**Hand-over note: visit to a ground-care hire company**

They run their own machines from about forty depots and pay for every repair. They want a tracked remote-control mower with a snow blade and a cargo rack, so that one machine earns all year. Call-off is 300 a year.

**Mowing**
- Rough grass on banks up to 20 degrees with the rack empty.
- At least 700 mm cut per pass, height set by remote control from 30 to 150 mm.
- Knife tips no faster than 96.5 m/s; thrown objects to ISO 5395.
- At least 3.5 km/h on the level, and an hour's hard mowing without refuelling or recharging.

**Winter and carrying**
- The blade clears the full width of the machine's own path. Its edge lifts at least 120 mm for kerbs and takes 1600 N straight back.
- The rack carries 80 kg, on grades up to 10 degrees, with a flat area of at least 550 x 650 mm.

**Getting it there**
- Gates are 1300 mm wide. The trailer bay takes 1600 mm length, blade fitted and in any position, and 850 mm height.
- No more than 350 kg without cargo.

**Electrics and safety**
- 24 V, to suit the depots' chargers and jump leads.
- A stop button on the machine; it must also stop if the radio link is lost.

**Upkeep**
- It lives outdoors, in wet grass, dust and road salt.
- Depot fitters have hand tools and a hoist. Stones and kerbs will be hit; whatever gets damaged should come off by itself.

**Cost**
- Works cost around EUR 5,000.

Our works machines, presses, bends, cuts, welds and coats metal, and moulds small plastic parts. Regular suppliers cover castings, forgings, springs, rubber, heat treatment, drives and electrics.

## Design

## What the bank, the kerb and the gate ask

I take 300 kg for the machine, 380 kg loaded, and a rolling resistance of a tenth of the weight.

- 20 degrees, empty: 2943 N x (sin 20 + 0.1 cos 20) = 1280 N of pull.
- 10 degrees, loaded: 3728 N x (sin 10 + 0.1 cos 10) = 1010 N.
- I govern the engine to 2280 rpm. A 400 mm cutter radius would reach 96.5 m/s at 2304 rpm, and 24 rpm in hand is too little for scatter and overshoot. At 360 mm the tips run at 86.0 m/s and reach 96.5 only at 2560 rpm.
- At 35 N m the cutter then takes 35 x 239 rad/s = 8.4 kW.

## Choices that set the layout

| Question | Taken | Rejected | Why it loses |
|---|---|---|---|
| Energy | Petrol engine for the cutter, alternator and batteries for the tracks | Batteries only | 8.4 kWh in lead batteries of 0.48 kWh and 11.5 kg weighs 200 kg, which breaks the 350 kg limit; lithium would take an estimated third or more of the cost aim |
| Cutter | One, on the crankshaft | Two half-size rotors | Two spindles and a belt drive more to wear out |
| Height setting | Whole deck on parallel cranks | Deck hinged at one end | 120 mm of travel over 830 mm tilts the cut by 8 degrees |
| Rack | Above the engine | Behind the machine | 1430 + 650 mm is far over 1600 mm |
| Blade at work | Floating, with hard stops | Held by its actuators | A kerb puts 4.9 kN on the pair, and an off-centre hit can put most of it on one that holds 4 kN |

A vertical-shaft engine keeps the stack low. With the deck up its top is at 547 mm, under a rack floor at 606 mm.

## Pulling 300 kg up a bank

Stock rubber track, 150 wide with 70 mm pitch, runs on an eight-pocket sprocket of 89 mm pitch radius. Each 1000 W gearmotor turns at 3000 rpm through 25:1, so the track moves at 2 x 0.56 m = 1.12 m/s, or 4.0 km/h.

Rated torque is 72 N m, or 808 N a track and 1616 N together, against 1280 N. Turning on a bank needs more. The peak of 180 N m gives 2020 N a track, and the driver allows its peak current for ten seconds. The 6 N m rotor brake holds 150 N m at the sprocket, more than the motor's rated torque.

The sprocket's middle stands 60 mm out from the gearbox flange, so peak pull bends the output by 121 N m. A 12 mm S355 plate carries the gearbox, and a gusset ties it to the beam and the rear strut.

Road wheels, idlers and top rollers all run on 6204 bearings. Each idler's fork slides in a square tube and is set by an M16 screw, so a track comes off with spanners.

## Lifting the deck level

The deck with its engine weighs about 80 kg (785 N). Four cranks carry it on 150 mm inner arms. A tie rod on each side joins the 73 mm upper arms, and one actuator pushes each tie rod. A 75 mm stroke turns the cranks 68 degrees: the deck sinks 160 mm and moves 49 mm forward, so the cut goes from 180 to 20 mm.

The worst place is the bottom. There the deck's lever is 94 mm and the actuator's only 35 mm, so 785 x 94 / 35 = 2.1 kN. Friction apart, either 2500 N actuator can lift alone. Their screws lock themselves, and the springs only cushion the deck.

The hangers' rear eyes are slots, which take up the weldments' scatter.

## Knives that give way to stones

Two knives swing on hardened bushes at 275 mm radius. Each weighs 0.23 kg with its centre near 305 mm, so it pulls 0.23 x 0.305 x 239² = 4.0 kN. That is 22 MPa beside the eye. A stone folds the knife back; one M12 bolt changes it. The tips pass 52 mm inside the deck's wall; how well the cut grass leaves is to be tested.

The rear outlets lie above the knives, and a hood turns their throw to the ground. A slit rubber skirt hangs over the front mouth.

## A blade that meets a kerb

The blade swings about pins 262 mm above the ground. To plough, the actuators run right out. Their pins then lie free in slots with 20 mm of travel, and the blade follows the ground. A caught edge swings back and down, or on hard ground lifts the machine's front, until the push arms' heels land on stops, with the edge about 16 mm under ground level.

The stops are about 116 mm below the pins: 1600 x 278 / 116 = 3.8 kN on the pair. Each 50 x 3 post sees 800 N x 334 mm = 267 N m at the beam, about 34 MPa. The four carrier bolts see 1600 x 349 / 15 / 4 = 9.3 kN each, so welded sleeves keep them from crushing the tubes.

Six M8 bolts hold the wear edge, as a depot couldn't change a welded one with hand tools. The edge stands 14 mm beyond the blade's lip and the bolts sit 14 mm inside it, so 1600 N pulls them with no more than 1.6 kN.

## Making 300 a year

The cost aim rules out press tools: at 300 sets they never pay back on plates that a laser cuts from a file. It also favours stock track, bearings and actuators.

| Pieces | Material | Process and what it asks |
|---|---|---|
| Frame, carrier, rack tubes | S235 square tube | Sawn, mitred, welded |
| Beams, struts, box, deck | S235 sheet and plate | Laser cut; bent or rolled where needed |
| Cranks, lift arms, motor plates, sprockets | S355 | Laser cut flat |
| Wheel discs, 16 a machine | DC01 | Spun over one mandrel from round blanks |
| Road wheel and idler hubs | S235 thick tube | Turned from both ends |
| Axles and pins | C45 | Turned, plated |
| Knives | 42CrMo4 | Laser cut, eye reamed, hardened, ground |
| Blade edge | 450 HB wear steel | Laser cut, ground |
| Deck pivot sleeves | Phosphor bronze | Turned |
| Skirt | EPDM sheet | Cut flat, bent round the deck |

Structural weldments are powder coated; axle seats on the beams, brackets and forks are masked.

## Power and leads that follow the deck

A V-belt turns the 28 V, 70 A alternator at twice engine speed. Two 12 V, 40 Ah batteries cover peaks. A 20-degree climb draws about 1280 x 1.12 / 0.75 = 1.9 kW, nearly all of the alternator's 28 x 70 = 2.0 kW. At full output the alternator also takes about 2.0 / 0.6 = 3.3 kW from the engine, so the cutter then has about 5.1 kW instead of 8.4 kW; whether that mows rough grass on a bank is to be tested.

The blade actuators' leads are tied along the rails. The engine harness on the right and the fuel hose on the left hang in loops long enough for the deck's drop. The driver's plug has four poles and the receiver's three, so they can't be swapped.

## Putting it together, taking it apart

The wheels and drives go into the coated frame, then the electrics box and the tank. The deck is built on the bench with its engine, belt and cutter, and enters from below. Lift, batteries and lid, carrier, blade, tracks and rack follow. The rack comes off with eight bolts, driven through holes in its floor, once the ties of the leads that cross its feet are cut; the box lid has four screws.

The filler's cover turns about a screw beside its hatch, and swings round over the rear tube while cargo is aboard. With the screw in front of the hatch, only 602 mm of the rack floor would be flat.

## Check against the brief

| Target | Verdict |
|---|---|
| Cut 700 mm; 30 to 150 mm high | Met: 720 mm; 20 to 180 mm |
| Tips under 96.5 m/s | Met at governed speed: 86.0, with 2560 - 2280 = 280 rpm in hand; scatter and overshoot are to be tested (step 2) |
| ISO 5395 thrown objects | To be tested |
| 20 degrees empty, 10 loaded | Pull met; grip, tipping and engine oil supply to be tested |
| 3.5 km/h | Met: 4.0 |
| An hour's mowing | 6.3 L at an estimated 4 L/h; to be tested. Charge not shown: a steady climb takes 1.9 of the alternator's 2.0 kW before turns, fan and controls, so the hour's drain on the batteries must be worked out |
| Blade clears own path | Missed with any scatter: 1150 mm, the width over the tracks, with nothing to spare; the blade must be made wider, and the gates leave 150 mm for it (step 4) |
| Edge lifts 120 mm | Met: about 170 |
| 1600 N at the edge | Posts met: a hit at the blade's corner puts 1600 x 933 / 716 = 2.1 kN on one, about 90 of S235's 235 MPa. Carrier bolts met if ordered in class 8.8: at most 24 kN each, against a proof load of 33.7; arms, frame and welds to be tested |
| Rack 80 kg, 550 x 650 mm | Met at rest: the floor is 634 x 740, and its front 370 + 282 = 652 mm is flat; behind that the filler's cover and its screw stand 6 mm proud. All 800 N at the middle of one bearer gives about 175 of S235's 235 MPa, so a bounce above 1.3 times the weight would bend it: stronger bearers are needed for such cargo (step 4); bouncing loads to be tested |
| 1300 x 1600 x 850 mm | Met: 1150 wide, about 1430 long with the blade up, 745 high |
| 350 kg | 300 estimated; to be weighed |
| 24 V | Met: chargers and jump leads clip on to the batteries under the box lid, once its four screws are out; there is no outside socket |
| Stop button, radio loss | Button closes the brakes and earths the ignition; receiver is fail-safe; both to be tested |
| Outdoors, salt | To be tested |
| Hand-tool repair | Met for knives, wheels, tracks, actuators and the blade's wear edge; missed for the track beams, which are welded on (step 3) |
| EUR 5,000 | Not costed; laser-cut parts, stock track and lead batteries serve it |

The cutter has no clutch or brake, so it coasts after a stop. I don't accept that (step 1). Two more points must be settled before release. On dry asphalt the tracks can push harder than 1600 N, up to 2 x 2020 = 4040 N if they grip. Either the driver limits its current while ploughing, or blade, carrier and frame are worked out for that push. The gearbox maker must confirm the 60 mm overhang, or the sprocket gets a bearing of its own.

## Next steps

The model that follows has none of the changes in steps 1, 3 and 4 yet. All five steps hold up its release.

1. Put a clutch-brake between crankshaft and cutter that stops the knives when its current is cut; now they turn even while the machine ploughs or is loaded. Work out its height and weight, and test the stopping time.
2. Measure the engine's scatter and overshoot: together they must stay within the 280 rpm that the knives leave.
3. Bolt the struts to the side rails, so that each track beam comes off with its struts and gearbox plate. Work out the struts' bolts for peak pull and kerb hits.
4. Make the blade wider than the tracks, with play left in the gates, and the rack's bearers stronger.
5. Cost the machine with all these changes.

design.py (build123d, millimetres) builds the pieces and their assembly, and ends with product, the parts list, where each made piece names the folder of its shop programs. Its other words: bodies: what moves as one, the first standing still; joins: how the copies of a body hold; joints: a tree, each at 0 in the pose drawn; stops: copies that meet at the end of a range; loops: pins that close a linkage; couples: gears, screws, belts and cables; rolls: how it runs on the floor; springs: their two ends; cables: drawn only; order: each copy with the way it comes from, and how far; show: about six seconds of the product at work; along: threaded on before the wire is fixed; carries: the load of its use; yearly: how many are made in a year; spec: the ratings, loads, sizes and flows of such a product; drives: what moves each axis; tools: tool points with their payload. Part 1 of 4:

FILE: design.py
"""Tracked remote-control mower with snow blade and cargo rack. x to its left, y to its rear, z up."""
from functools import cache
from math import acos, atan2, cos, degrees, dist, pi, radians, sin, sqrt, tan

from build123d import *


SIDES = (1, -1)  # left, right
X, Y, Z = Vector(1, 0, 0), Vector(0, 1, 0), Vector(0, 0, 1)
BOTTOM = (Align.CENTER, Align.CENTER, Align.MIN)
TOP = (Align.CENTER, Align.CENTER, Align.MAX)


def polar(radius, angle, centre=(0, 0)):
    return (centre[0] + radius * cos(radians(angle)), centre[1] + radius * sin(radians(angle)))


# Standard parts, by thread size
FLATS = {4: 7, 6: 10, 8: 13, 10: 16, 12: 18, 16: 24}
HEAD_H = {6: 4, 8: 5.3, 10: 6.4, 12: 7.5, 16: 10}
NUT_H = {4: 3.2, 6: 5.2, 8: 6.8, 10: 8.4, 12: 10.8, 16: 14.8}
PITCH = {3: 0.5, 4: 0.7, 6: 1, 8: 1.25, 10: 1.5, 12: 1.75, 16: 2}
TAP_DRILL = {6: 5, 8: 6.8, 10: 8.5, 12: 10.2, 16: 14}
CLEAR = {3: 3.2, 4: 4.5, 6: 6.6, 8: 9, 10: 11, 12: 13}
WASHER = {6: (6.4, 12, 1.6), 10: (10.5, 20, 2), 12: (13, 24, 2.5)}
BUTTON = {4: (7.6, 2.2), 6: (10.5, 3.3), 10: (17.5, 5.5)}
BEARING_BORE, BEARING_D, BEARING_W, BEARING_SEAT = 20, 47, 14, 46.98
BUSH_BORE, BUSH_D, BUSH_L, BUSH_FLANGE_D, BUSH_FLANGE_T = 16, 18, 16, 24, 1  # ISO 3547 flanged bush; it is sold oversize for its press fit, and drawn as it sits
CLINCH_HOLE, STANDOFF_FLATS, STANDOFF_L, STUD_D, STUD_L, WAVE_T = 8.7, 5.5, 10, 8, 20, 0.5
LEAD = 0.5  # lead-in chamfer

# Square tube: size, wall, corner radius
FRAME_TUBE, CARRIER_TUBE, RACK_TUBE = (40, 3, 5), (50, 3, 5), (25, 2, 3)
BEARER_TUBE, GUIDE_TUBE, SLIDER_TUBE = (20, 2, 3), (40, 2, 3), (35, 2.5, 4)

# Tracks and running gear; places are (y, z)
TRACK_X, TRACK_W, TRACK_T, LUG_H = 500, 150, 12, 20
TRACK_PITCH, LINKS, CORD_DEPTH = 70, 36, 4  # stock track 150 x 70 x 36, 2520 long at its cords, which lie so deep under the inner face
HORN_H, HORN_IN, HORN_OUT, BAR_H = 18, 8, 18, 10  # guide horns and drive bars
WHEEL_R, WHEEL_STEP, FIRST_WHEEL, SINK = 56, 240, -342, 0.5  # the road wheels sink into the rubber under their load
WHEELS = [(FIRST_WHEEL + k * WHEEL_STEP, LUG_H + TRACK_T + WHEEL_R - SINK) for k in range(4)]
SPROCKET, POCKETS, SPROCKET_T = (484, 186), 8, 12
SPROCKET_R = POCKETS * TRACK_PITCH / (2 * pi) - CORD_DEPTH
IDLER, IDLER_R = (-490, 190), 76
ROLLER, ROLLER_R, ROLLER_NECK_D, ROLLER_GROOVE_W, ROLLER_BORE = (-10, 241), 37, 36, 39, 30
TRACK_LOOP = [(WHEELS[-1], WHEEL_R - SINK), (SPROCKET, SPROCKET_R), (ROLLER, ROLLER_R), (IDLER, IDLER_R), (WHEELS[0], WHEEL_R - SINK)]
HUB_D, HUB_COLLAR_D, HUB_BORE, HUB_L, IDLER_HUB_L, IDLER_COLLAR_W = 58, 64, 40, 76, 44, 6
DISC_T, DISC_BEND, DISC_GAP, DISC_HOLE = 3, 6, 42, 58.2
DISC_PROFILE = [(DISC_HOLE / 2, 0), (39, 0), (WHEEL_R, 6.5), (WHEEL_R, 21)]
FORK_SIDE, FORK_PLAY = 6, 0.3  # from a hub's end to its fork; the play lets the wheel in, and the axle's bolts then draw the fork shut
AXLE_SHOULDER_D, AXLE_THREAD, IDLER_THREAD, RING_D, RING_BORE, RING_L, RING_LEAD = 25, 24, 21, 26, 20.2, FORK_SIDE - FORK_PLAY, 1
RING_PROUD = 0.3  # beyond the axle's end, so that the bolts clamp the bearings
AXLE_L, IDLER_AXLE_L = [hub + 2 * (RING_L - RING_PROUD) for hub in (HUB_L, IDLER_HUB_L)]
FORK_GAP = IDLER_HUB_L + 2 * FORK_SIDE
BEAM_T, BEAM_BEND, BEAM_TOP, BEAM_FRONT, BEAM_REAR, BEAM_LOBE, BEAM_SCALLOP = 4, 4, 154, -330, 400, 58, 76
BEAM_W = HUB_L + 2 * (FORK_SIDE + BEAM_T)
GUIDE_FRONT, GUIDE_L, GUIDE_END_T = -350, 185, 20
GUIDE_Z = BEAM_TOP + GUIDE_TUBE[0] / 2
FORK_BACK, FORK_T, FORK_LOW, FORK_HIGH, SLIDER_L, TENSION_SCREW_L = -400, 6, 150, 216, 200, 80

# Track drives
MOTOR_PLATE_T, MOTOR_PILOT, MOTOR_CIRCLE, MOTOR_D, DRIVE_RATIO = 12, 80, 108, 110, 25
MOTOR_FACE = TRACK_X - BEAM_W / 2 - MOTOR_PLATE_T
MOTOR_BOLTS = [polar(MOTOR_CIRCLE / 2, 45 + 90 * k) for k in range(4)]
GEARBOX_L, MOTOR_L, BRAKE_L, NOSE_L, SHAFT_D, KEY_W, KEY_H, KEY_L = 114, 160, 45, 32, 25, 8, 7, 36
DRIVE_HUB_X, DRIVE_HUB_L, DRIVE_HUB_D, DRIVE_FLANGE_D, DRIVE_FLANGE_T, DRIVE_KEYWAY = 482, 42, 50, 88, 12, 15.8
SPROCKET_BOLTS = [polar(34.5, 60 * k) for k in range(6)]
END_WASHER_D, END_WASHER_T, END_THREAD = 36, 4, 20

# Frame
RAIL_X, RAIL_Z, FRAME_FRONT, FRAME_REAR = 325, 348, -430, 395
RAIL_HALF = FRAME_TUBE[0] / 2
RAIL_TOP, RAIL_OUT, RAIL_MID = RAIL_Z + RAIL_HALF, RAIL_X + RAIL_HALF, (FRAME_FRONT + FRAME_REAR) / 2
RAIL_L = FRAME_REAR - FRAME_FRONT - FRAME_TUBE[0]
STRUT_YS, STRUT_TOP, STRUT_LEAN, STRUT_W, STRUT_DEPTH, STRUT_T = (-311, 365), (357, 362), 30, 50, 40, 4
FOOT_X, FOOT_SIZE, GUSSET_SIZE, DRIVE_GUSSET_REACH = 450, (52, 58, 6), (26, 70, 6), 36
SLEEVE_X, SLEEVE_D, SLEEVE_L, SLEEVE_HOLE = 320, 24.8, 59.6, 25
BOX_POST_X, BOX_POST_W, BOX_POST_T, BOX_BOLT_ZS = 265, 40, 6, (270, 388)
BOX_POST_HOLES = [(0, z - sum(BOX_BOLT_ZS) / 2) for z in BOX_BOLT_ZS]
TANK_SIZE, SHELF_T = (500, 110, 135), 4
TANK_Y = FRAME_REAR - TANK_SIZE[1] / 2
TANK_BOLTS = [(s * 180, y) for s in SIDES for y in (-40, 0)]
FILLER, FUEL_TAP = (88, 330), (140, 266, 388)
LEAD_X, LEAD_D, CABLE_TIE_SIZE = 312, 8, (4.8, 1.2)  # the blade actuators' leads lie on the rails
CABLE_TIES = [*[(s, y) for s in SIDES for y in (127, -122)], (1, -378)]
CLIP_AT, CLIP_BORE, CLIP_T, CLIP_W, CLIP_RISE = (301, 410), 19, 2, 15, 21  # holds the engine's harness on an anchor plate

# Deck lift
PIVOT_YS, CRANK_T = (-220, 185), 6
UPPER_ARM, LOWER_ARM = polar(73, 104), polar(100, -27)
LIFT_R, LIFT_ANGLE = 150, 17  # the inner arm that carries the deck
LIFT_ARM = polar(LIFT_R, LIFT_ANGLE)
DECK_STROKE = 75  # from limit switch to limit switch; it lowers the cut from 180 to 20
JOURNAL_D, SPACER_BORE, SPACER_L = 15.94, 10.2, 62
CRANK_X, ARM_X = SLEEVE_X + (SPACER_L + CRANK_T) / 2, SLEEVE_X - (SPACER_L + CRANK_T) / 2
CRANK_HOLES = [(0, 0), UPPER_ARM, LOWER_ARM]
TIE_X, TIE_T, TIE_W, TIE_BOSS_R, TIE_Z = 338, 8, 30, 18, RAIL_Z + UPPER_ARM[1]
TIE_YS = [y + UPPER_ARM[0] for y in PIVOT_YS]
EAR_T, EAR_W, EAR_RISE, EAR_SPAN, EAR_BASE_T = 4, 44, 31, 32, 6
ROD_PIN = (10, TIE_Z + TIE_W / 2 + EAR_BASE_T + EAR_RISE)
ANCHOR, ANCHOR_T, ANCHOR_TOP = (298, ROD_PIN[1]), 6, 505
ANCHOR_SPAN = FRAME_TUBE[0] + 2 * ANCHOR_T
PIN_D, PIN_HOLE, PIN_HEAD_D, PIN_HEAD_T, PIN_TAIL, PIN_GROOVE = 10, 10.3, 16, 3, 5, (8, 1.1)  # DIN 6799 8
DECK_PINS = [(y + LIFT_ARM[0], RAIL_Z + LIFT_ARM[1]) for y in PIVOT_YS]
DECK_SLEEVE_L, DECK_SLEEVE_FLANGE, DECK_SLEEVE_D, DECK_EYE, DECK_SLOT = 8, (24, 2), 15.9, 16, (18.2, 16.2)
SPRING_X, SPRING_Y, SPRING_D, SPRING_WIRE, SPRING_COILS, SPRING_L, SPRING_FREE = 263, -25, 32, 2.2, 18, 228, 238
SPRING_ROD_D, SPRING_ROD_TAIL, SWIVEL_D, SWIVEL_L, SWIVEL_FLAT, SWIVEL_BORE = 20, 14, 36, 46, 9, 20.5
SWIVEL_X, SWIVEL_PLATE = SLEEVE_X - SPACER_L / 2, (64, 32, 3)

# Deck, engine and cutter
DECK_Y, DECK_R, DECK_TOP, DECK_T, DECK_H, DECK_HOLE = -70, 415, 260, 3, 90, 60
# The rear outlet's two windows lie above the knives, over a toe bar; a hood behind them turns what they throw to the ground
OUTLET_MIDDLES, OUTLET_ANGLE, OUTLET_H, TOE_BAR_H = (77, 103), 24, 50, 20
HOOD_ANGLE, HOOD_REACH, HOOD_BEND = 54, 458, 3
HOOD_PLAN = [(s * x, y) for s in SIDES for x, y in (polar(DECK_R, 90 - HOOD_ANGLE / 2), (HOOD_REACH * tan(radians(HOOD_ANGLE / 2)), HOOD_REACH))[::s]]
MOUTH_ANGLE, MOUTH_H = 90, 7
HANGER_X, HANGER_T, HANGER_H, PLATE_T = 277, 6, 28, 5
SPRING_PIN_Z = DECK_TOP + PLATE_T + EAR_RISE
SPRING_ROD_L = RAIL_Z + SWIVEL_FLAT + SPRING_L - SPRING_PIN_Z
SKIRT_ANGLE, SKIRT_T, SKIRT_H, STRIP_T, STRIP_H = 96, 4, 96, 3, 20
SKIRT_SLITS, SLIT_W, SLIT_H = [-90 + 10 * k for k in range(-4, 5)], 2, 40
SKIRT_BOLT_Z = DECK_TOP - DECK_T - STRIP_H / 2
SKIRT_BOLTS = [-90 + 5 * k for k in range(-9, 10)]
POST_D, POST_H = 30, 40
ENGINE_Z = DECK_TOP + PLATE_T + POST_H
ENGINE_BOLTS = [polar(127, 45 + 90 * k) for k in range(4)]  # 254 bolt circle
ALTERNATOR_Y, ALTERNATOR_EARS, ALTERNATOR_SWING = 185, 80, 14
DECK_POSTS = [*[(x, DECK_Y + y) for x, y in ENGINE_BOLTS], *[(s * ALTERNATOR_EARS, ALTERNATOR_Y) for s in SIDES]]
CRANKSHAFT_D, CRANK_KEY, CRANK_KEY_L, CRANK_KEYWAY = 25.4, 6.35, 88, 16  # 1 inch shaft, 1/4 inch key
BELT_Z, PULLEY_D, SMALL_PULLEY_D, PULLEY_W = 285, 140, 70, 20
BELT_W, BELT_H, GROOVE_DEPTH, GROOVE_ANGLE = 13, 8, 11, 38  # A section
CUT_Z, CUT_R, KNIFE_T, KNIFE_W, KNIFE_L, KNIFE_BEVEL = 180, 360, 5, 60, 115, 30
# Each knife hangs on one bush: speed holds it out, and a stone folds it back under the bar
KNIFE_PIVOT, KNIFE_EYE, KNIFE_PLAY, KNIFE_BUSH_D, KNIFE_BUSH_FLANGE = 275, 20, 0.5, 19.7, (36, 3)
CUTTER_BAR, CUTTER_BOLT_X, CUTTER_BAR_Z = (610, 70, 8), 34, CUT_Z + KNIFE_T + KNIFE_PLAY
CUTTER_HUB_Z = CUTTER_BAR_Z + CUTTER_BAR[2]
CUTTER_HUB_L, CUTTER_HUB_D, CUTTER_FLANGE_D, CUTTER_FLANGE_T = BELT_Z - PULLEY_W / 2 - CUTTER_HUB_Z, 46, 90, 12

# Snow blade
CARRIER_Y, CARRIER_Z, CARRIER_LOW = FRAME_FRONT - CARRIER_TUBE[0] / 2, RAIL_TOP - CARRIER_TUBE[0] / 2, 150
CARRIER_BOLT_XS, CARRIER_CAP_T, CARRIER_CAP_REACH = (-280, -150, 150, 280), 8, 18  # a cap stands out beside its post as the blade's stop
CRUSH_D, CRUSH_HOLE = 16, 16.2  # sleeves that keep the bolts from crushing the tubes
BLADE_PIVOT, BLADE_SLEEVE_X, PUSH_ARM_X, PUSH_ARM_T = (CARRIER_Y, 262), 322, 358, 8
BLADE_W, BLADE_T, BLADE_R, BLADE_CENTRE, BLADE_CORNER = 1150, 3, 203, (-885, 238), 65
BLADE_UPPER, BLADE_LOWER, BLADE_LIP = 22, -48, 28
EDGE_W, EDGE_T, EDGE_LAND, EDGE_BEVEL = 42, 4, 1, 30
EDGE_BOLTS = [(x, -BLADE_LIP / 2) for x in (-525, -315, -105, 105, 315, 525)]
BRACE_AT = (-655, 175)
BLADE_ACTUATOR_X, BLADE_EYE, CARRIER_EYE, LUG_T = 240, (-668, 281), (-518, 325), 4
BLADE_ACTUATOR_TILT = degrees(atan2(CARRIER_EYE[1] - BLADE_EYE[1], CARRIER_EYE[0] - BLADE_EYE[0]))
BLADE_GLAND, GLAND_REACH = (26, 46), 24
BLADE_PIN_D, BLADE_PIN_HOLE, BLADE_PIN_HEAD, BLADE_PIN_GRIP, BLADE_PIN_GROOVE = 15.9, 16, (26, 4), 72, (12, 1.4)  # DIN 6799 12
LIP_ROOT = polar(BLADE_R, BLADE_LOWER, BLADE_CENTRE)
BLADE_STROKE, BLADE_OVERRUN = 42, 3
# To plough, the actuators are run right out: their pins then lie free in slots, the blade floats on the ground, and its stops take a kerb
FLOAT_L = 20
FLOAT_END = polar(FLOAT_L, BLADE_ACTUATOR_TILT, CARRIER_EYE)

# Rack
RACK_X, RACK_Y, RACK_FLOOR, RACK_TOP, FLOOR_T, LEG_Y = 329.5, 382.5, 606, 745, 2, 296
RACK_HALF = RACK_TUBE[0] / 2
RACK_POSTS = [(0, -RACK_Y), *[(s * RACK_X, y) for s in SIDES for y in (-246, 68)], *[(s * 290, RACK_Y) for s in SIDES]]
BEARER_YS = (-215, 130)
PAD_X, PAD_SIZE, RACK_FOOT_SIZE = 319, (64, 60, 12), (64, 60, 6)
RACK_BOLT_X, RACK_BOLT_Y, KEY_HOLE = 298, 18, 20  # the bolts stand inboard of the side tubes, and are driven through holes in the floor
PAD_HOLES = [(RACK_BOLT_X - PAD_X, s * RACK_BOLT_Y) for s in SIDES]
HATCH_W, HATCH_FRONT, COVER_SIZE, COVER_Y, COVER_PIVOT = 120, 290, (164, 100, FLOOR_T), 332, (18, 332)  # over the tank's filler, behind 652 mm of flat floor
PADS = [(-LEG_Y, RAIL_TOP), (LEG_Y, ANCHOR_TOP)]
LEG_LS = [RACK_FLOOR - RACK_TUBE[0] - z - PAD_SIZE[2] - RACK_FOOT_SIZE[2] for _, z in PADS]

# Rear box
BOX_W, BOX_FRONT, BOX_REAR, BOX_FLOOR, BOX_TOP, BOX_RIDGE, BOX_EAVE = 690, FRAME_REAR + BOX_POST_T, 567, 245, 453, 469, 386
BOX_T, BOX_BEND, BOX_END_T, LID_LIP, LID_TAB_T, LID_PLAY, LID_EAVE = 2, 2, 3, 20, 6, 1, 5
SEAL_T, SEAL_W, SEAL_GAP = 3, 8, 2  # foam tape under the lid, squeezed by a third on the walls' edges
BOX_IN = BOX_W / 2 - BOX_END_T
SLOPE = degrees(atan2(BOX_TOP - BOX_EAVE, BOX_REAR - BOX_RIDGE))
LID_SCREWS = [(422, 421), (450, 421)]
FAN_AT, FAN_SIZE, FAN_T, FAN_HOLE, FAN_PITCH, GUARD_SIZE, GUARD_T = (448, 333), 80, 25, 76, 71.5, 84, 1.5  # 80 mm fan
FAN_BOLTS = [(a * FAN_PITCH / 2, b * FAN_PITCH / 2) for a in SIDES for b in SIDES]
BATTERY_SIZE, BATTERY_MID, BATTERY_Y, BATTERY_PLAY = (222, 106, 171), -99.5, 462.5, 0.8
BATTERY_XS = [BATTERY_MID - s * (BATTERY_SIZE[0] + BATTERY_PLAY) / 2 for s in SIDES]
CLAMP_XS, CLAMP_Y, CLAMP_W, CLAMP_T, CLAMP_ROD_L = (-334, 135), 476, 25, 4, 200
BOARD_SIZE, BOARD_AT = (150, 80, 1.6), (230, 404)
BOARD_PLUGS = {"supply": (-60, -20), "deck": (-45, 30), "blade": (-9, 30), "engine": (27, 30), "contactor": (54, 30), "fan": (-42, -32), "driver": (40, -32), "receiver": (56, -32)}
BOARD_HOLES = [(a * 71, b * 36) for a in SIDES for b in SIDES]
DRIVER_SIZE, DRIVER_AT, DRIVER_STUD_X, DRIVER_STUD_STEP = (130, 100, 45), (0, 315), 56, 16  # on the rear wall, in the air that the fan drives behind the batteries
DRIVER_HOLES = [(a * 55, b * 42) for a in SIDES for b in SIDES]
CONTACTOR_AT, CONTACTOR_HOLES, CONTACTOR_STUD_X = (150, 542), (-28, 28), 13
DIN_AT, DIN_L, DIN_HOLES = (225, 456), 100, (-44, 44)
BREAKER_L, BREAKER_MOUTH_Z, BREAKER_YS = 80, 25, {"charge": 433, "main": 460.5, "control": 483.5}  # leads go in at both end faces
RECEIVER_AT, RECEIVER_HOLES = (200, 343), (-20, 20)
GROMMET_HOLE, GROMMET_Z, GROMMET_X, HARNESS_X, FLOOR_GROMMETS = 28, 426, 320, -272, [(s * 88, 542) for s in SIDES]
ACTUATOR_WAYS, HARNESS_WAYS, MOTOR_WAYS = [(4.5, 4), (-4.5, 4)], [(4.5, 5), (-4.5, 5), (0, -3)], [(a * 4.5, b * 4.5) for a in SIDES for b in SIDES]
DRAINS, DRAIN_D = [(s * 325, 550) for s in SIDES], 6  # let out condensed water
PANEL_HOLE, PANEL_XS, AERIAL_X, AERIAL_HOLE = 22.3, (228, 272, 308), 190, 6.5  # IEC 60947-5-1 22 mm panel parts
PANEL_AT = polar(BOX_T, 90 - SLOPE, polar(62, -SLOPE, (BOX_RIDGE, BOX_TOP)))
PANEL_WAY = Vector(0, sin(radians(SLOPE)), cos(radians(SLOPE)))


# Sketches that several pieces share

def tangents(circles):
    """The outward direction of each straight of a band that runs anticlockwise round the circles."""
    return [degrees(atan2(b[1] - a[1], b[0] - a[0]) - acos((ra - rb) / dist(a, b))) for (a, ra), (b, rb) in zip(circles, circles[1:] + circles[:1])]


def band(circles, grow=0):
    """The face inside such a band."""
    ways = tangents(circles)
    with BuildSketch() as sketch:
        with BuildLine():
            for k, (centre, radius) in enumerate(circles):
                after, after_radius = circles[(k + 1) % len(circles)]
                CenterArc(centre, radius + grow, ways[k - 1], (ways[k] - ways[k - 1]) % 360)
                Line(polar(radius + grow, ways[k], centre), polar(after_radius + grow, ways[k], after))
        make_face()
    return sketch.sketch


def outline(*corners):
    """A polygon; a third number rounds that corner."""
    with BuildSketch() as sketch:
        with BuildLine():
            Polyline(*[c[:2] for c in corners], close=True)
        make_face()
        for c in corners:
            if len(c) == 3:
                fillet(sketch.vertices().sort_by_distance((c[0], c[1], 0))[0], c[2])
    face = sketch.face()
    return face if face.normal_at().Z > 0 else -face


def folded(points, thickness, radius):
    """The section of a sheet whose outer face runs through the points and turns left at each."""
    ways = [degrees(atan2(b[1] - a[1], b[0] - a[0])) for a, b in zip(points, points[1:])]
    inner = []
    for point, before, after in zip(points, ways[:1] + ways, ways + ways[-1:]):
        turn = (after - before) % 360
        inner.append(polar(thickness / cos(radians(turn / 2)), before + turn / 2 + 90, point))
    return outline(points[0], *[(*p, radius + thickness) for p in points[1:-1]], points[-1], inner[-1], *[(*p, radius) for p in inner[-2:0:-1]], inner[0])


def sector(inner, outer, middle, angle):
    """Part of a ring."""
    with BuildSketch() as sketch:
        with BuildLine():
            arcs = [CenterArc((0, 0), r, middle - angle / 2, angle) for r in (inner, outer)]
            for end in (0, 1):
                Line(arcs[0] @ end, arcs[1] @ end)
        make_face()
    return sketch.sketch


# Shapes that several pieces share

def tube(section, length, mitres=(0, 0), holes=(), hole_d=0, hole_z=0):
    """Square tube along x, centred. Mitres leave its +y side long; holes go through along y."""
    size, wall, radius = section
    start, end = [size * tan(radians(m)) for m in mitres]
    with BuildPart() as part:
        with BuildSketch(Plane.YZ):
            RectangleRounded(size, size, radius)
            RectangleRounded(size - 2 * wall, size - 2 * wall, radius - wall, mode=Mode.SUBTRACT)
        extrude(amount=length / 2 + size, both=True)
        plan = outline((-length / 2 + start, -size), (length / 2 - end, -size), (length / 2 + end, size), (-length / 2 - start, size))
        extrude(plan, size, both=True, mode=Mode.INTERSECT)
        for x in holes:
            with Locations(Plane((x, 0, hole_z), z_dir=Y)):
                Hole(hole_d / 2, size)
    return part.part


def plate(size, holes=(), hole_d=0, corner=3):
    """A rectangular plate that stands on z = 0."""
    with BuildPart() as part:
        with BuildSketch():
            RectangleRounded(size[0], size[1], corner)
            for hole in holes:
                with Locations(hole):
                    Circle(hole_d / 2, mode=Mode.SUBTRACT)
        extrude(amount=size[2])
    return part.part


def side_plate(faces, thickness, holes=(), hole_d=0):
    """A plate that stands lengthwise, centred on x = 0; its outline is in (y, z)."""
    with BuildPart() as part:
        with BuildSketch(Plane.YZ):
            for face in faces:
                add(face)
            for hole in holes:
                with Locations(hole):
                    Circle(hole_d / 2, mode=Mode.SUBTRACT)
        extrude(amount=thickness / 2, both=True)
    return part.part


def turned(*profile):
    """A round piece about z, from its half section in (radius, z)."""
    with BuildPart() as part:
        revolve(Plane.XZ * outline(*profile), Axis.Z)
    return part.part


def ring(outer, bore, length):
    return turned((bore / 2, 0), (outer / 2, 0), (outer / 2, length), (bore / 2, length))


def mirrored(half):
    """A half section that is symmetric about z = 0, from its upper part."""
    return [*half, *[(r, -z) for r, z in reversed(half)]]


def tapped(d, mouth, depth):
    """The half section of a blind tapped hole on the axis, down from its mouth to the drill's point."""
    core, floor = TAP_DRILL[d] / 2, mouth - depth - 3 * PITCH[d]
    return [(d / 2, mouth), (d / 2, mouth - depth), (core, mouth - depth), (core, floor), (0, floor - core * tan(radians(31)))]


def bearing_seat(length, bore):
    """From the outer face of a hub's end down into its bore."""
    end, seat = length / 2, BEARING_SEAT / 2
    return [(seat + LEAD, end), (seat, end - LEAD), (seat, end - BEARING_W), (bore / 2, end - BEARING_W)]


# Frame

def make_side_rail():
    return tube(FRAME_TUBE, RAIL_L, (45, 45), [RAIL_MID - y for y in (*PIVOT_YS, SPRING_Y)], SLEEVE_HOLE)


def make_front_member():
    return tube(FRAME_TUBE, 2 * RAIL_X, (45, 45), CARRIER_BOLT_XS, CRUSH_HOLE)


def make_member_sleeve():
    return ring(CRUSH_D, CLEAR[10], FRAME_TUBE[0])


def make_rear_member():
    return tube(FRAME_TUBE, 2 * RAIL_X, (45, 45))


def make_pivot_sleeve():
    end, outer, bore = SLEEVE_L / 2, SLEEVE_D / 2, BUSH_D / 2
    return turned(*mirrored([(outer, end - LEAD), (outer - LEAD, end), (bore + LEAD, end), (bore, end - LEAD)]))


def make_swivel_plate():
    """Doubles the rail's outer wall round a spring's sleeve."""
    return plate(SWIVEL_PLATE, [(0, 0)], SLEEVE_HOLE)


def make_strut():
    """A channel that leans out from the rail to the track beam; its origin is the top of its web."""
    lean, foot = radians(STRUT_LEAN), BEAM_TOP + FOOT_SIZE[2] - STRUT_TOP[1]
    rail_x, rail_z = RAIL_OUT - STRUT_TOP[0], RAIL_Z - RAIL_HALF - STRUT_TOP[1]
    at_height = lambda depth, z: (-depth / cos(lean) - z * tan(lean), z)
    heel = at_height(2.5 * STRUT_T, foot)
    with BuildPart() as part:
        section = folded([(-STRUT_DEPTH, -STRUT_W / 2), (0, -STRUT_W / 2), (0, STRUT_W / 2), (-STRUT_DEPTH, STRUT_W / 2)], STRUT_T, STRUT_T)
        extrude(Rot(0, -STRUT_LEAN, 0) * section, -STRUT_TOP[1])
        flange = outline(polar(STRUT_T, STRUT_LEAN), (rail_x, rail_x * tan(lean)), (rail_x, rail_z), at_height(2 * STRUT_DEPTH, rail_z), at_height(2 * STRUT_DEPTH, foot), heel, polar(4 * STRUT_T, STRUT_LEAN, heel))
        extrude(Plane.XZ * flange, STRUT_W, both=True, mode=Mode.INTERSECT)
    return part.part


def make_strut_foot():
    return plate(FOOT_SIZE)


def make_foot_gusset():
    reach, drop, thickness = GUSSET_SIZE
    with BuildPart() as part:
        extrude(outline((0, 0), (0, -drop), (6, -drop), (reach, -8), (reach, 0)), thickness)
    return part.part


def make_drive_gusset():
    # A rear strut's foot, which runs on along the motor plate and takes the track's pull into the beam's top
    (width, length, thickness), reach = FOOT_SIZE, DRIVE_GUSSET_REACH
    inner, face, front, rear = FOOT_X - width / 2, MOTOR_FACE + MOTOR_PLATE_T, STRUT_YS[1] - length / 2, STRUT_YS[1] + length / 2
    with BuildPart() as part:
        plan = outline((inner, front, 3), (face + reach, front, 3), (face + reach, rear + 4, 8), (face + 4, rear + reach), (face, rear + reach), (face, rear), (inner, rear, 3))
        extrude(plan, thickness / 2, both=True)
    return part.part


def make_track_beam():
    scallops = [corner for y, _ in WHEELS[:-1] for corner in ((y + 32, BEAM_LOBE, 40), (y + 67, BEAM_SCALLOP, 60), (y + WHEEL_STEP - 67, BEAM_SCALLOP, 60), (y + WHEEL_STEP - 32, BEAM_LOBE, 40))]
    shoulder = BEAM_TOP - 2.5 * BEAM_T
    with BuildPart() as part:
        section = folded([(BEAM_W / 2, 0), (BEAM_W / 2, BEAM_TOP), (-BEAM_W / 2, BEAM_TOP), (-BEAM_W / 2, 0)], BEAM_T, BEAM_BEND)
        extrude(Plane.XZ * section, WHEEL_STEP * 2, both=True)
        side = outline((BEAM_FRONT, BEAM_TOP + 1), (BEAM_FRONT, shoulder), (WHEELS[0][0] - 42, BEAM_LOBE, 22), *scallops, (WHEELS[-1][0] + 46, BEAM_LOBE, 24), (BEAM_REAR, shoulder), (BEAM_REAR, BEAM_TOP + 1))
        extrude(Plane.YZ * side, BEAM_W, both=True, mode=Mode.INTERSECT)
        with Locations(Plane.YZ), Locations(*WHEELS):
            Hole(CLEAR[12] / 2, BEAM_W)
    return part.part


def make_roller_bracket():
    rise, half, shoulder = ROLLER[1] - BEAM_TOP, 42, 3.5 * BEAM_T
    with BuildPart() as part:
        section = folded([(-BEAM_W / 2, 2 * rise), (-BEAM_W / 2, 0), (BEAM_W / 2, 0), (BEAM_W / 2, 2 * rise)], BEAM_T, BEAM_BEND)
        extrude(Plane.XZ * section, 2 * half, both=True)
        with BuildSketch(Plane.YZ):
            add(band([((3 - half, shoulder), 3), ((half - 3, shoulder), 3), ((0, rise), 14)]))  # a lower tip clears the brake's punch
            Rectangle(2 * half, 2 * shoulder)
        extrude(amount=BEAM_W, both=True, mode=Mode.INTERSECT)
        with Locations(Plane.YZ), Locations((0, rise)):
            Hole(CLEAR[12] / 2, BEAM_W)
    return part.part


def make_motor_plate():
    # Carries a gearmotor by its pilot and flange
    front, low = STRUT_YS[1] + FOOT_SIZE[1] / 2, BEAM_TOP - 48
    with BuildPart() as part:
        with BuildSketch(Plane.YZ):
            add(band([((front + 5, low + 5), 5), (SPROCKET, 72), ((front + 5, 215), 5)]))
            add(outline((front - 75, low, 5), (front + 5, low), (front + 5, BEAM_TOP), (front - 75, BEAM_TOP, 5)))
            with Locations(SPROCKET):
                Circle(MOTOR_PILOT / 2 + 0.2, mode=Mode.SUBTRACT)
                with Locations(*MOTOR_BOLTS):
                    Circle(CLEAR[10] / 2, mode=Mode.SUBTRACT)
        extrude(amount=MOTOR_PLATE_T / 2, both=True)
    return part.part


def make_tensioner_tube():
    return tube(GUIDE_TUBE, GUIDE_L)


def make_tensioner_end():
    return plate((GUIDE_TUBE[0], GUIDE_TUBE[0], GUIDE_END_T), [(0, 0)], 16)


def make_anchor_plate():
    y, low = ANCHOR[0], RAIL_Z - 12
    with BuildPart() as part:
        add(side_plate([outline((y - 18, low, 5), (y + 19, low, 5), (y + 19, 410), (y + 30, 448, 10), (y + 30, ANCHOR_TOP), (y - 26, ANCHOR_TOP), (y - 26, 448, 5), (y - 12, 444))], ANCHOR_T, [ANCHOR], PIN_HOLE))
        with Locations(Plane.YZ), Locations(CLIP_AT):
            Hole(CLEAR[6] / 2, ANCHOR_T)
    return part.part


def make_rack_pad():
    return plate(PAD_SIZE, PAD_HOLES, 10)


def make_box_post():
    return plate((BOX_POST_W, BOX_BOLT_ZS[1] - BOX_BOLT_ZS[0] + 28, BOX_POST_T), BOX_POST_HOLES, CLEAR[8])


def make_tank_shelf():
    return plate((TANK_SIZE[0] - 60, TANK_SIZE[1], SHELF_T), TANK_BOLTS, CLEAR[8], 8)


# Running gear

def make_wheel_disc():
    with BuildPart() as part:
        revolve(Plane.XZ * folded(DISC_PROFILE, DISC_T, DISC_BEND), Axis.Z)
    return part.part


def make_wheel_hub():
    end, step = HUB_L / 2, DISC_GAP / 2
    return turned(*mirrored([(HUB_COLLAR_D / 2, step), (HUB_D / 2, step), (HUB_D / 2, end - LEAD), (HUB_D / 2 - LEAD, end), *bearing_seat(HUB_L, HUB_BORE)]))


def make_idler_hub():
    end, step, outer, collar = IDLER_HUB_L / 2, -SPROCKET_T / 2, HUB_D / 2, HUB_COLLAR_D / 2
    return turned((outer, step - IDLER_COLLAR_W), (collar, step - IDLER_COLLAR_W), (collar, step), (outer, step), *mirrored([(outer, end - LEAD), (outer - LEAD, end), *bearing_seat(IDLER_HUB_L, HUB_BORE)]))


def make_idler_disc():
    """Runs on the track's drive bars, between its horns."""
    with BuildPart() as part:
        with BuildSketch():
            Circle(IDLER_R - BAR_H)
            Circle(DISC_HOLE / 2, mode=Mode.SUBTRACT)
        extrude(amount=SPROCKET_T / 2, both=True)
    return part.part


def make_top_roller():
    end, groove = HUB_L / 2, ROLLER_GROOVE_W / 2
    return turned(*mirrored([(ROLLER_NECK_D / 2, groove), (ROLLER_R, groove), (ROLLER_R, end - LEAD), (ROLLER_R - LEAD, end), *bearing_seat(HUB_L, ROLLER_BORE)]))


def axle(length, bore):
    end, seat, shoulder = length / 2, BEARING_BORE / 2, length / 2 + RING_PROUD - RING_L - BEARING_W
    return turned(*mirrored([(AXLE_SHOULDER_D / 2, shoulder), (seat, shoulder), (seat, end - LEAD), (seat - LEAD, end), *bore]))


def make_wheel_axle():
    return axle(AXLE_L, tapped(12, AXLE_L / 2, AXLE_THREAD))


def make_idler_axle():
    end = IDLER_AXLE_L / 2
    return axle(IDLER_AXLE_L, tapped(12, end, IDLER_THREAD)[:3])


def make_spacer_ring():
    """Its chamfer leads the wheel into the fork."""
    return turned((RING_BORE / 2, 0), (RING_D / 2, 0), (RING_D / 2, RING_L - RING_LEAD), (RING_D / 2 - RING_LEAD, RING_L), (RING_BORE / 2, RING_L))


def make_tensioner_slider():
    return tube(SLIDER_TUBE, SLIDER_L)


def make_slider_plug():
    return plate((SLIDER_TUBE[0] - 1, SLIDER_TUBE[0] - 1, FORK_T), corner=4)


def make_fork_back():
    return plate((FORK_GAP, FORK_HIGH - FORK_LOW, FORK_T), corner=1)


def make_fork_cheek():
    return side_plate([band([((FORK_BACK - 2, FORK_LOW + 2), 2), ((FORK_BACK - 2, FORK_HIGH - 2), 2), (IDLER, 21)])], FORK_T, [IDLER], CLEAR[12])


def make_sprocket():
    with BuildPart() as part:
        with BuildSketch():
            Circle(SPROCKET_R)
            Circle(DRIVE_HUB_D / 2 + 0.15, mode=Mode.SUBTRACT)
            with PolarLocations(SPROCKET_R - BAR_H - 3, POCKETS):
                add(outline((0, -8, 4), (16, -14), (16, 14), (0, 8, 4)), mode=Mode.SUBTRACT)
            with PolarLocations(58, POCKETS, 180 / POCKETS):
                Circle(8, mode=Mode.SUBTRACT)
            with Locations(*SPROCKET_BOLTS):
                Circle(CLEAR[8] / 2, mode=Mode.SUBTRACT)
        extrude(amount=SPROCKET_T / 2, both=True)
    return part.part


def flanged_hub(flange_d, flange_t, body_d, length, bore, key_w, keyway, bolts, thread):
    """A hub on z = 0 with a keyway toward +x and tapped holes in its flange."""
    with BuildPart() as part:
        section = outline((bore / 2 + LEAD, 0), (flange_d / 2 - LEAD, 0), (flange_d / 2, LEAD), (flange_d / 2, flange_t), (body_d / 2, flange_t), (body_d / 2, length - LEAD), (body_d / 2 - LEAD, length), (bore / 2 + LEAD, length), (bore / 2, length - LEAD), (bore / 2, LEAD))
        revolve(Plane.XZ * section, Axis.Z)
        Box(keyway, key_w, length, align=(Align.MIN, Align.CENTER, Align.MIN), mode=Mode.SUBTRACT)
        with Locations(*bolts):
            Hole(thread / 2, flange_t)
    return part.part


def make_sprocket_hub():
    return flanged_hub(DRIVE_FLANGE_D, DRIVE_FLANGE_T, DRIVE_HUB_D, DRIVE_HUB_L, SHAFT_D, KEY_W, DRIVE_KEYWAY, SPROCKET_BOLTS, 8)


def make_end_washer():
    return ring(END_WASHER_D, CLEAR[10], END_WASHER_T)


def track_stations():
    """A place on the track's inner face at every half link, from a drive bar at the back of the sprocket; z points out."""
    cords = band(TRACK_LOOP, CORD_DEPTH).face().outer_wire()
    start = cords.param_at_point((*polar(SPROCKET_R + CORD_DEPTH, 0, SPROCKET), 0))
    for k in range(2 * LINKS):
        share = (start + k / (2 * LINKS)) % 1
        point, ahead = cords.position_at(share), cords.tangent_at(share)
        out = Vector(0, ahead.Y, -ahead.X)
        out *= 1 if out.dot(Vector(0, point.X, point.Y - SPROCKET[1])) > 0 else -1
        yield Plane(Vector(0, point.X, point.Y) - out * CORD_DEPTH, x_dir=X, z_dir=out).location


def make_track():
    edge, sunk = TRACK_W / 2, TRACK_T / 2
    with BuildPart() as lug:
        tread = outline((2, -15), (22, -25), (43, -15), (edge, -15), (edge, 15), (43, 15), (22, 25), (2, 15))
        extrude(Pos(0, 0, TRACK_T - sunk) * tread, LUG_H + sunk, taper=20)
    with BuildPart() as guide:
        horns = outline(*[(s * x, z) for s in SIDES for x, z in ((HORN_OUT, 3), (HORN_OUT - 3, -HORN_H), (HORN_IN + 2, -HORN_H), (HORN_IN, -BAR_H))[::s]])
        extrude(Plane.XZ * horns, 12, both=True)
        extrude(Plane.YZ * outline((-11, 4), (11, 4), (3, -HORN_H - 1), (-3, -HORN_H - 1)), edge, both=True, mode=Mode.INTERSECT)
    stations = list(track_stations())
    with BuildPart() as part:
        with BuildSketch(Plane.YZ):
            add(band(TRACK_LOOP, TRACK_T))
            add(band(TRACK_LOOP), mode=Mode.SUBTRACT)
        extrude(amount=edge, both=True)
        add([place * Rot(0, 0, 180 * k) * lug.part.solid() for k, place in enumerate(stations)] + [place * guide.part.solid() for place in stations[::2]])
    return part.part


# Track gearmotor, bought: z runs outward from its flange face

def make_drive_gearbox():
    with BuildPart() as part:
        section = outline((16, NOSE_L), (28, NOSE_L), (32, 10), (MOTOR_PILOT / 2, 10), (MOTOR_PILOT / 2, 0), (65, 0), (65, -16), (50, -16), (50, -GEARBOX_L), (42, -GEARBOX_L), (42, -24), (16, -24))
        revolve(Plane.XZ * section, Axis.Z)
        with Locations(*MOTOR_BOLTS):
            Hole(5, 16)
    return part.part


def make_drive_motor():
    with BuildPart() as part:
        section = outline((10, 0), (MOTOR_D / 2, 0), (MOTOR_D / 2, -MOTOR_L), (10, -MOTOR_L), (10, -MOTOR_L + 14), (31, -MOTOR_L + 14), (31, -14), (10, -14))
        revolve(Pos(0, 0, -GEARBOX_L) * (Plane.XZ * section), Axis.Z)
        with Locations((0, 0, -GEARBOX_L - MOTOR_L / 2)), PolarLocations(MOTOR_D / 2, 20):
            Box(10, 8, MOTOR_L - 28, mode=Mode.SUBTRACT)
    return part.part


def make_drive_brake():
    face = -GEARBOX_L - MOTOR_L
    return turned((10, face), (48, face), (48, face - BRAKE_L, 6), (0, face - BRAKE_L), (0, face - 32), (10, face - 32))


def make_drive_rotor():
    front, back = -GEARBOX_L - 14.1, -GEARBOX_L - MOTOR_L + 14.1
    return turned((0, -GEARBOX_L + 30), (9.95, -GEARBOX_L + 30), (9.95, front), (30.4, front), (30.4, back), (9.95, back), (9.95, back - 44), (0, back - 44))


def make_drive_output():
    shoulder = DRIVE_HUB_X - MOTOR_FACE
    tip = shoulder + DRIVE_HUB_L - 1
    with BuildPart() as part:
        section = outline((5, tip), (SHAFT_D / 2 - LEAD, tip), (SHAFT_D / 2, tip - LEAD), (SHAFT_D / 2, shoulder), (15.95, shoulder), (15.95, -24.1), (41, -24.1), (41, -GEARBOX_L + 0.1), (10.5, -GEARBOX_L + 0.1),
                          (10.5, -GEARBOX_L + 31), (0, -GEARBOX_L + 31), (0, tip - 22), (5, tip - 22))
        revolve(Plane.XZ * section, Axis.Z)
        with Locations((SHAFT_D / 2 - 4, 0, shoulder + DRIVE_HUB_L / 2)):
            Box(KEY_H, KEY_W, KEY_L, align=(Align.MIN, Align.CENTER, Align.CENTER), mode=Mode.SUBTRACT)
    return part.part


def key(width, height, length):
    with BuildPart() as part:
        Box(height, width, length, align=(Align.MIN, Align.CENTER, Align.CENTER))
    return part.part


# Deck lift

def make_crank():
    elbow = ((0, -20), 21)
    return side_plate([band([(UPPER_ARM, 16), elbow, ((2, 0), 21)]), band([elbow, (LOWER_ARM, 18), ((2, 0), 21)])], CRANK_T, CRANK_HOLES, SPACER_BORE)


def make_lift_arm():
    with BuildPart() as part:
        with BuildSketch(Plane.YZ):
            add(band([(UPPER_ARM, 16), ((0, 0), 20)]))
            add(band([((0, 0), 20), (LOWER_ARM, 16), (LIFT_ARM, 16)]))
            with Locations((80, -6)):
                Circle(20, mode=Mode.SUBTRACT)
            with Locations(*CRANK_HOLES, LIFT_ARM):
                Circle(SPACER_BORE / 2, mode=Mode.SUBTRACT)
        extrude(amount=CRANK_T / 2, both=True)
    return part.part


def make_crank_spacer():
    end, outer = SPACER_L / 2, JOURNAL_D / 2
    return turned(*mirrored([(outer, end - LEAD), (outer - LEAD, end), (SPACER_BORE / 2, end)]))


def make_tie_rod():
    with BuildPart() as part:
        with BuildSketch(Plane.YZ):
            Rectangle(TIE_YS[1] - TIE_YS[0], TIE_W)
            with GridLocations(TIE_YS[1] - TIE_YS[0], 0, 2, 1):
                Circle(TIE_BOSS_R)
                Circle(SLEEVE_HOLE / 2, mode=Mode.SUBTRACT)
        extrude(amount=TIE_T / 2, both=True)
    return part.part


def make_ear_base():
    return plate((EAR_SPAN + 6, EAR_W + 4, EAR_BASE_T))


def make_ear():
    return side_plate([band([((1 - EAR_W / 2, 1), 1), ((EAR_W / 2 - 1, 1), 1), ((0, EAR_RISE), 13)])], EAR_T, [(0, EAR_RISE)], PIN_HOLE)


def clevis_pin(diameter, head, grip, groove):
    """Its head bears on z = 0; the clip's groove begins at the grip."""
    r, root, end = diameter / 2, groove[0] / 2, -grip - PIN_TAIL
    return turned((0, head[1]), (head[0] / 2 - LEAD, head[1]), (head[0] / 2, head[1] - LEAD), (head[0] / 2, 0), (r, 0), (r, -grip), (root, -grip), (root, -grip - groove[1]), (r, -grip - groove[1]), (r, end + LEAD), (r - LEAD, end), (0, end))


def make_short_pin():
    return clevis_pin(PIN_D, (PIN_HEAD_D, PIN_HEAD_T), EAR_SPAN + LEAD, PIN_GROOVE)


def make_anchor_pin():
    return clevis_pin(PIN_D, (PIN_HEAD_D, PIN_HEAD_T), ANCHOR_SPAN + LEAD, PIN_GROOVE)


def make_deck_sleeve():
    (flange_d, flange_t), r = DECK_SLEEVE_FLANGE, DECK_SLEEVE_D / 2
    end = flange_t + DECK_SLEEVE_L
    return turned((SPACER_BORE / 2, 0), (flange_d / 2, 0), (flange_d / 2, flange_t), (r, flange_t), (r, end - LEAD), (r - LEAD, end), (SPACER_BORE / 2, end))


def make_spring_swivel():
    # Turns in the rail; the spring rod slides through its head, and the spring stands on its flat
    r, head = JOURNAL_D / 2, SWIVEL_D / 2
    with BuildPart() as part:
        section = outline((0, -SWIVEL_L), (head - LEAD, -SWIVEL_L), (head, LEAD - SWIVEL_L), (head, 0), (r, 0), (r, SPACER_L - LEAD), (r - LEAD, SPACER_L), *tapped(10, SPACER_L, END_THREAD))
        revolve(Plane.XZ * section, Axis.Z)
        with Locations((SWIVEL_FLAT, 0, 0)):
            Box(SWIVEL_D, SWIVEL_D, SWIVEL_L, align=(Align.MIN, Align.CENTER, Align.MAX), mode=Mode.SUBTRACT)
        with Locations(Plane((0, 0, SPRING_X - SWIVEL_X), z_dir=X)):
            Hole(SWIVEL_BORE / 2, SWIVEL_D)
    return part.part


def make_spring_rod():
    with BuildPart() as part:
        revolve(Plane.XZ * outline((0, -SPRING_ROD_TAIL), (SPRING_ROD_D / 2, -SPRING_ROD_TAIL), (SPRING_ROD_D / 2, SPRING_ROD_L), *tapped(10, SPRING_ROD_L, END_THREAD)), Axis.Z)
        with Locations(Plane.YZ):
            Hole(PIN_HOLE / 2, SPRING_ROD_D)
    return part.part


def make_deck_spring():
    return ring(SPRING_D, SPRING_D - 2 * SPRING_WIRE, SPRING_L)


# Deck actuator, bought: its origin is the anchor pin, and its rod points to -y

def deck_actuator(side):
    with BuildPart() as part:
        extrude(Plane.YZ.offset(side * (RAIL_X - TIE_X)) * band([((0, 0), 12), ((-30, 0), 16)]), RAIL_HALF - 0.5, both=True)
        with Locations(Plane.XZ.offset(34)):
            Cylinder(27, 46, align=BOTTOM)
        with Locations(Plane((0, -66, 38), z_dir=-side * X)):
            Cylinder(17, 36)
            with Locations((0, 0, 18)):
                Cylinder(21, 84, align=BOTTOM)
                Cylinder(9, 90, align=BOTTOM)
        with Locations(Plane.YZ):
            Hole(PIN_HOLE / 2, ANCHOR_SPAN)
        with Locations(Plane.XZ.offset(48)):
            Cylinder(11.1, 40, align=BOTTOM, mode=Mode.SUBTRACT)
    return part.part


def make_deck_actuator_tube():
    with BuildPart() as part:
        with BuildSketch(Plane.XZ.offset(80)):
            add(band([((0, 0), 21), ((0, 14), 11)]))
            Circle(11.1, mode=Mode.SUBTRACT)
        extrude(amount=95)
    return part.part


def actuator_rod(diameter, length):
    """Its eye is at the origin, and it runs along +y into its tube."""
    with BuildPart() as part:
        with Locations(Plane.XZ.offset(12)):
            Cylinder(diameter / 2, length + 12, align=TOP)
        chamfer(part.edges().filter_by(GeomType.CIRCLE).sort_by(Axis.Y)[0], 2)
        with Locations(Plane.YZ):
            Hole(PIN_HOLE / 2, diameter)
    return part.part


# Deck and cutter, about the cutter's axis

def make_deck_top():
    with BuildPart() as part:
        with BuildSketch():
            Circle(DECK_R)
            add(outline(HOOD_PLAN[0], *[(*corner, HOOD_BEND + DECK_T) for corner in HOOD_PLAN[1:3]], HOOD_PLAN[3]))
            Circle(DECK_HOLE / 2, mode=Mode.SUBTRACT)
            with Locations(*[(x, y - DECK_Y) for x, y in DECK_POSTS]):
                Circle(CLEAR[10] / 2, mode=Mode.SUBTRACT)
        extrude(amount=-DECK_T)
    return part.part


def skirt_holes(radius):
    return [Plane((*polar(radius, angle), SKIRT_BOLT_Z - DECK_TOP + DECK_T), z_dir=(*polar(1, angle), 0)) for angle in SKIRT_BOLTS]

WALL_OPENINGS = [(-90, MOUTH_ANGLE, 0, MOUTH_H), *[(middle, OUTLET_ANGLE, TOE_BAR_H, OUTLET_H) for middle in OUTLET_MIDDLES]]


def make_deck_wall():
    with BuildPart() as part:
        with BuildSketch():
            Circle(DECK_R)
            Circle(DECK_R - DECK_T, mode=Mode.SUBTRACT)
        extrude(amount=DECK_T - DECK_H)
        for middle, angle, sill, height in WALL_OPENINGS:
            extrude(Pos(0, 0, DECK_T - DECK_H + sill) * sector(DECK_R - 10, DECK_R + 10, middle, angle), height, dir=Z, mode=Mode.SUBTRACT)
        with Locations(*skirt_holes(DECK_R)):
            Hole(CLEAR[6] / 2, 10)
    return part.part


def make_outlet_hood():
    """Closed by the deck's top, and open only to the ground."""
    with BuildPart() as part:
        extrude(folded(HOOD_PLAN, DECK_T, HOOD_BEND), DECK_T - DECK_H)
    return part.part


def skirt_band(inner, thickness, height, slits=()):
    with BuildPart() as part:
        extrude(sector(inner, inner + thickness, -90, SKIRT_ANGLE), height, dir=-Z)
        with Locations(*skirt_holes(inner)):
            Hole(CLEAR[6] / 2, 10)
        for angle in slits:
            with Locations(Rot(0, 0, angle) * Pos(inner, 0, -height)):
                Box(4 * thickness, SLIT_W, SLIT_H, align=BOTTOM, mode=Mode.SUBTRACT)
    return part.part


def make_skirt():
    return skirt_band(DECK_R, SKIRT_T, SKIRT_H, SKIRT_SLITS)


def make_clamp_strip():
    return skirt_band(DECK_R + SKIRT_T, STRIP_T, STRIP_H)


def make_engine_plate():
    # Spreads the engine's weight to the hangers
    wide, back = HANGER_X - HANGER_T / 2, ALTERNATOR_Y - DECK_Y + 30
    with BuildPart() as part:
        with BuildSketch():
            add(outline(*[(s * x, *rest) for s in SIDES for x, *rest in ((120, -118, 10), (wide, -50), (wide, 78), (105, 122, 10), (105, back, 15))[::s]]))
            Circle(DECK_HOLE / 2, mode=Mode.SUBTRACT)
            with Locations(*[(x, y - DECK_Y) for x, y in DECK_POSTS]):
                Circle(CLEAR[10] / 2, mode=Mode.SUBTRACT)
            with Locations((0, 190)):
                Circle(50, mode=Mode.SUBTRACT)
        extrude(amount=PLATE_T)
    return part.part


def make_deck_hanger():
    # Stands on the deck and reaches up to both lift arms
    (front, eye), (rear, _) = DECK_PINS
    top, hump = DECK_TOP + HANGER_H, SPRING_PIN_Z + 14
    with BuildPart() as part:
        with BuildSketch(Plane.YZ):
            add(outline((front - 130, DECK_TOP), (rear + 18, DECK_TOP, 25), (rear + 18, eye + 18, 17), (rear - 18, eye + 18, 17), (rear - 26, top, 10), (SPRING_Y + 45, top, 10), (SPRING_Y + 15, hump, 10), (front + 24, hump, 8),
                        (front + 18, eye + 18, 17), (front - 18, eye + 18, 17), (front - 26, top, 10), (front - 130, top - 8, 8)))
            with Locations(DECK_PINS[0]):
                Circle(DECK_EYE / 2, mode=Mode.SUBTRACT)
            with Locations(DECK_PINS[1]):  # the slot takes up the weldments' scatter
                SlotOverall(*DECK_SLOT, mode=Mode.SUBTRACT)
            with Locations((SPRING_Y, SPRING_PIN_Z)):
                Circle(PIN_HOLE / 2, mode=Mode.SUBTRACT)
        extrude(amount=HANGER_T / 2, both=True)
    return part.part


def make_deck_post():
    return ring(POST_D, CLEAR[10], POST_H)


def vee(radius, depth):
    """The flanks of an A-section groove or belt, from +z to -z."""
    root = BELT_W / 2 - depth * tan(radians(GROOVE_ANGLE / 2))
    return [(radius, BELT_W / 2), (radius - depth, root), (radius - depth, -root), (radius, -BELT_W / 2)]


def make_engine_pulley():
    rim, face = PULLEY_D / 2, PULLEY_W / 2
    with BuildPart() as part:
        revolve(Plane.XZ * outline((CRANKSHAFT_D / 2, -face), (CRANKSHAFT_D / 2, face), (rim, face), *vee(rim, GROOVE_DEPTH), (rim, -face)), Axis.Z)
        Box(CRANK_KEYWAY, CRANK_KEY, PULLEY_W, align=(Align.MIN, Align.CENTER, Align.CENTER), mode=Mode.SUBTRACT)
    return part.part


def make_belt():
    pulleys = [((0, 0), PULLEY_D / 2), ((0, ALTERNATOR_Y - DECK_Y), SMALL_PULLEY_D / 2)]
    with BuildPart() as part:
        sweep(Plane.YZ * outline(*[(-r, z) for r, z in vee(PULLEY_D / 2, BELT_H)]), band(pulleys).face().outer_wire())
    return part.part


def make_cutter_hub():
    return flanged_hub(CUTTER_FLANGE_D, CUTTER_FLANGE_T, CUTTER_HUB_D, CUTTER_HUB_L, CRANKSHAFT_D, CRANK_KEY, CRANK_KEYWAY, [(s * CUTTER_BOLT_X, 0) for s in SIDES], 10)


def make_cutter_bar():
    with BuildPart() as part:
        add(plate(CUTTER_BAR, [(x, 0) for x in (-CUTTER_BOLT_X, 0, CUTTER_BOLT_X)], CLEAR[10] + 0.5, 10))
        with GridLocations(2 * KNIFE_PIVOT, 0, 2, 1):
            Hole(CLEAR[12] / 2, CUTTER_BAR[2])
    return part.part


def make_knife_bush():
    """The bolt clamps it to the bar; the knife lies on its flange, at z = 0, and turns freely."""
    (flange_d, flange_t), bore, r, end = KNIFE_BUSH_FLANGE, CLEAR[12] / 2, KNIFE_BUSH_D / 2, KNIFE_T + KNIFE_PLAY
    return turned((bore, -flange_t), (flange_d / 2, -flange_t), (flange_d / 2, 0), (r, 0), (r, end - LEAD), (r - LEAD, end), (bore, end))


KNIFE_TIP = sqrt(CUT_R ** 2 - (KNIFE_W / 2) ** 2)


def make_knife():
    """Its -y edge leads, and is ground from above."""
    with BuildPart() as part:
        with BuildSketch():
            add(outline((CUT_R - KNIFE_L, -KNIFE_W / 2, 20), (KNIFE_TIP, -KNIFE_W / 2), (KNIFE_TIP, KNIFE_W / 2, 8), (CUT_R - KNIFE_L, KNIFE_W / 2, 20)))
            with Locations((KNIFE_PIVOT, 0)):
                Circle(KNIFE_EYE / 2, mode=Mode.SUBTRACT)
        extrude(amount=KNIFE_T)
        bevel = outline((-KNIFE_W / 2, LEAD), polar(20, KNIFE_BEVEL, (-KNIFE_W / 2, LEAD)), (-KNIFE_W / 2, 20))
        extrude(Plane.YZ.offset(CUT_R) * bevel, -KNIFE_L, mode=Mode.SUBTRACT)
    return part.part


# Engine, bought: its origin is the middle of its mounting face

CYLINDER_X, SHROUD_Z, NOSE_Y = 15, 97, -230
SILENCER_X, TAIL_PIPE_END, TAIL_PIPE_Z = -118, -320, -16


def make_engine_block():
    with BuildPart() as part:
        revolve(Plane.XZ * outline((17.6, 0), (112, 0), (118, 26), (124, 26), (124, 34), (116, 34), (112, SHROUD_Z), (0, SHROUD_Z), (0, 86), (17.6, 86), (17.6, 70), (60, 70), (60, 30), (17.6, 30)), Axis.Z)
        with Locations(*ENGINE_BOLTS):
            Cylinder(17, 34, align=BOTTOM)
        with Locations((CYLINDER_X, -150, 12)):
            Box(92, 110, SHROUD_Z - 12, align=BOTTOM)
            with GridLocations(0, 11, 1, 7):
                Box(132, 4, SHROUD_Z - 12, align=BOTTOM)
        with BuildSketch(Plane((CYLINDER_X, -192, SHROUD_Z / 2 + 2), x_dir=X, z_dir=-Y)):
            RectangleRounded(140, SHROUD_Z - 4, 12)
        extrude(amount=34)
        with BuildSketch(Plane((CYLINDER_X + 18, -226, 49), x_dir=X, z_dir=-Y)) as cover:  # valve cover
            Rectangle(100, 88)
            chamfer(cover.vertices(), 18)
        extrude(amount=20, taper=14)
        with Locations(Plane((CYLINDER_X + 18, -226, 49), x_dir=X, z_dir=-Y)):
            with GridLocations(92, 78, 2, 2):
                Cylinder(5, 8, align=BOTTOM)
            with Locations((0, 14, 20), (0, -26, 20)):
                Box(70, 3, 3)
            with Locations((-68, 22, 0)):  # spark plug
                Cylinder(8, 18, align=BOTTOM)
        with Locations((110, -175, 58)):  # carburettor and its bowl
            Box(60, 36, 34)
            with Locations((32, 0, -4)):
                Cylinder(22, 68)
        with Locations((-82, 92, 34)):  # starter
            Cylinder(33, SHROUD_Z - 34, align=BOTTOM)
        with Locations(*ENGINE_BOLTS):
            Hole(5, 26)
    return part.part


def shroud_plan(z, radius, nose, half):
    return Pos(0, 0, z) * band([((0, 0), radius), ((CYLINDER_X - half + 22, nose + 22), 22), ((CYLINDER_X + half - 22, nose + 22), 22)]).face()
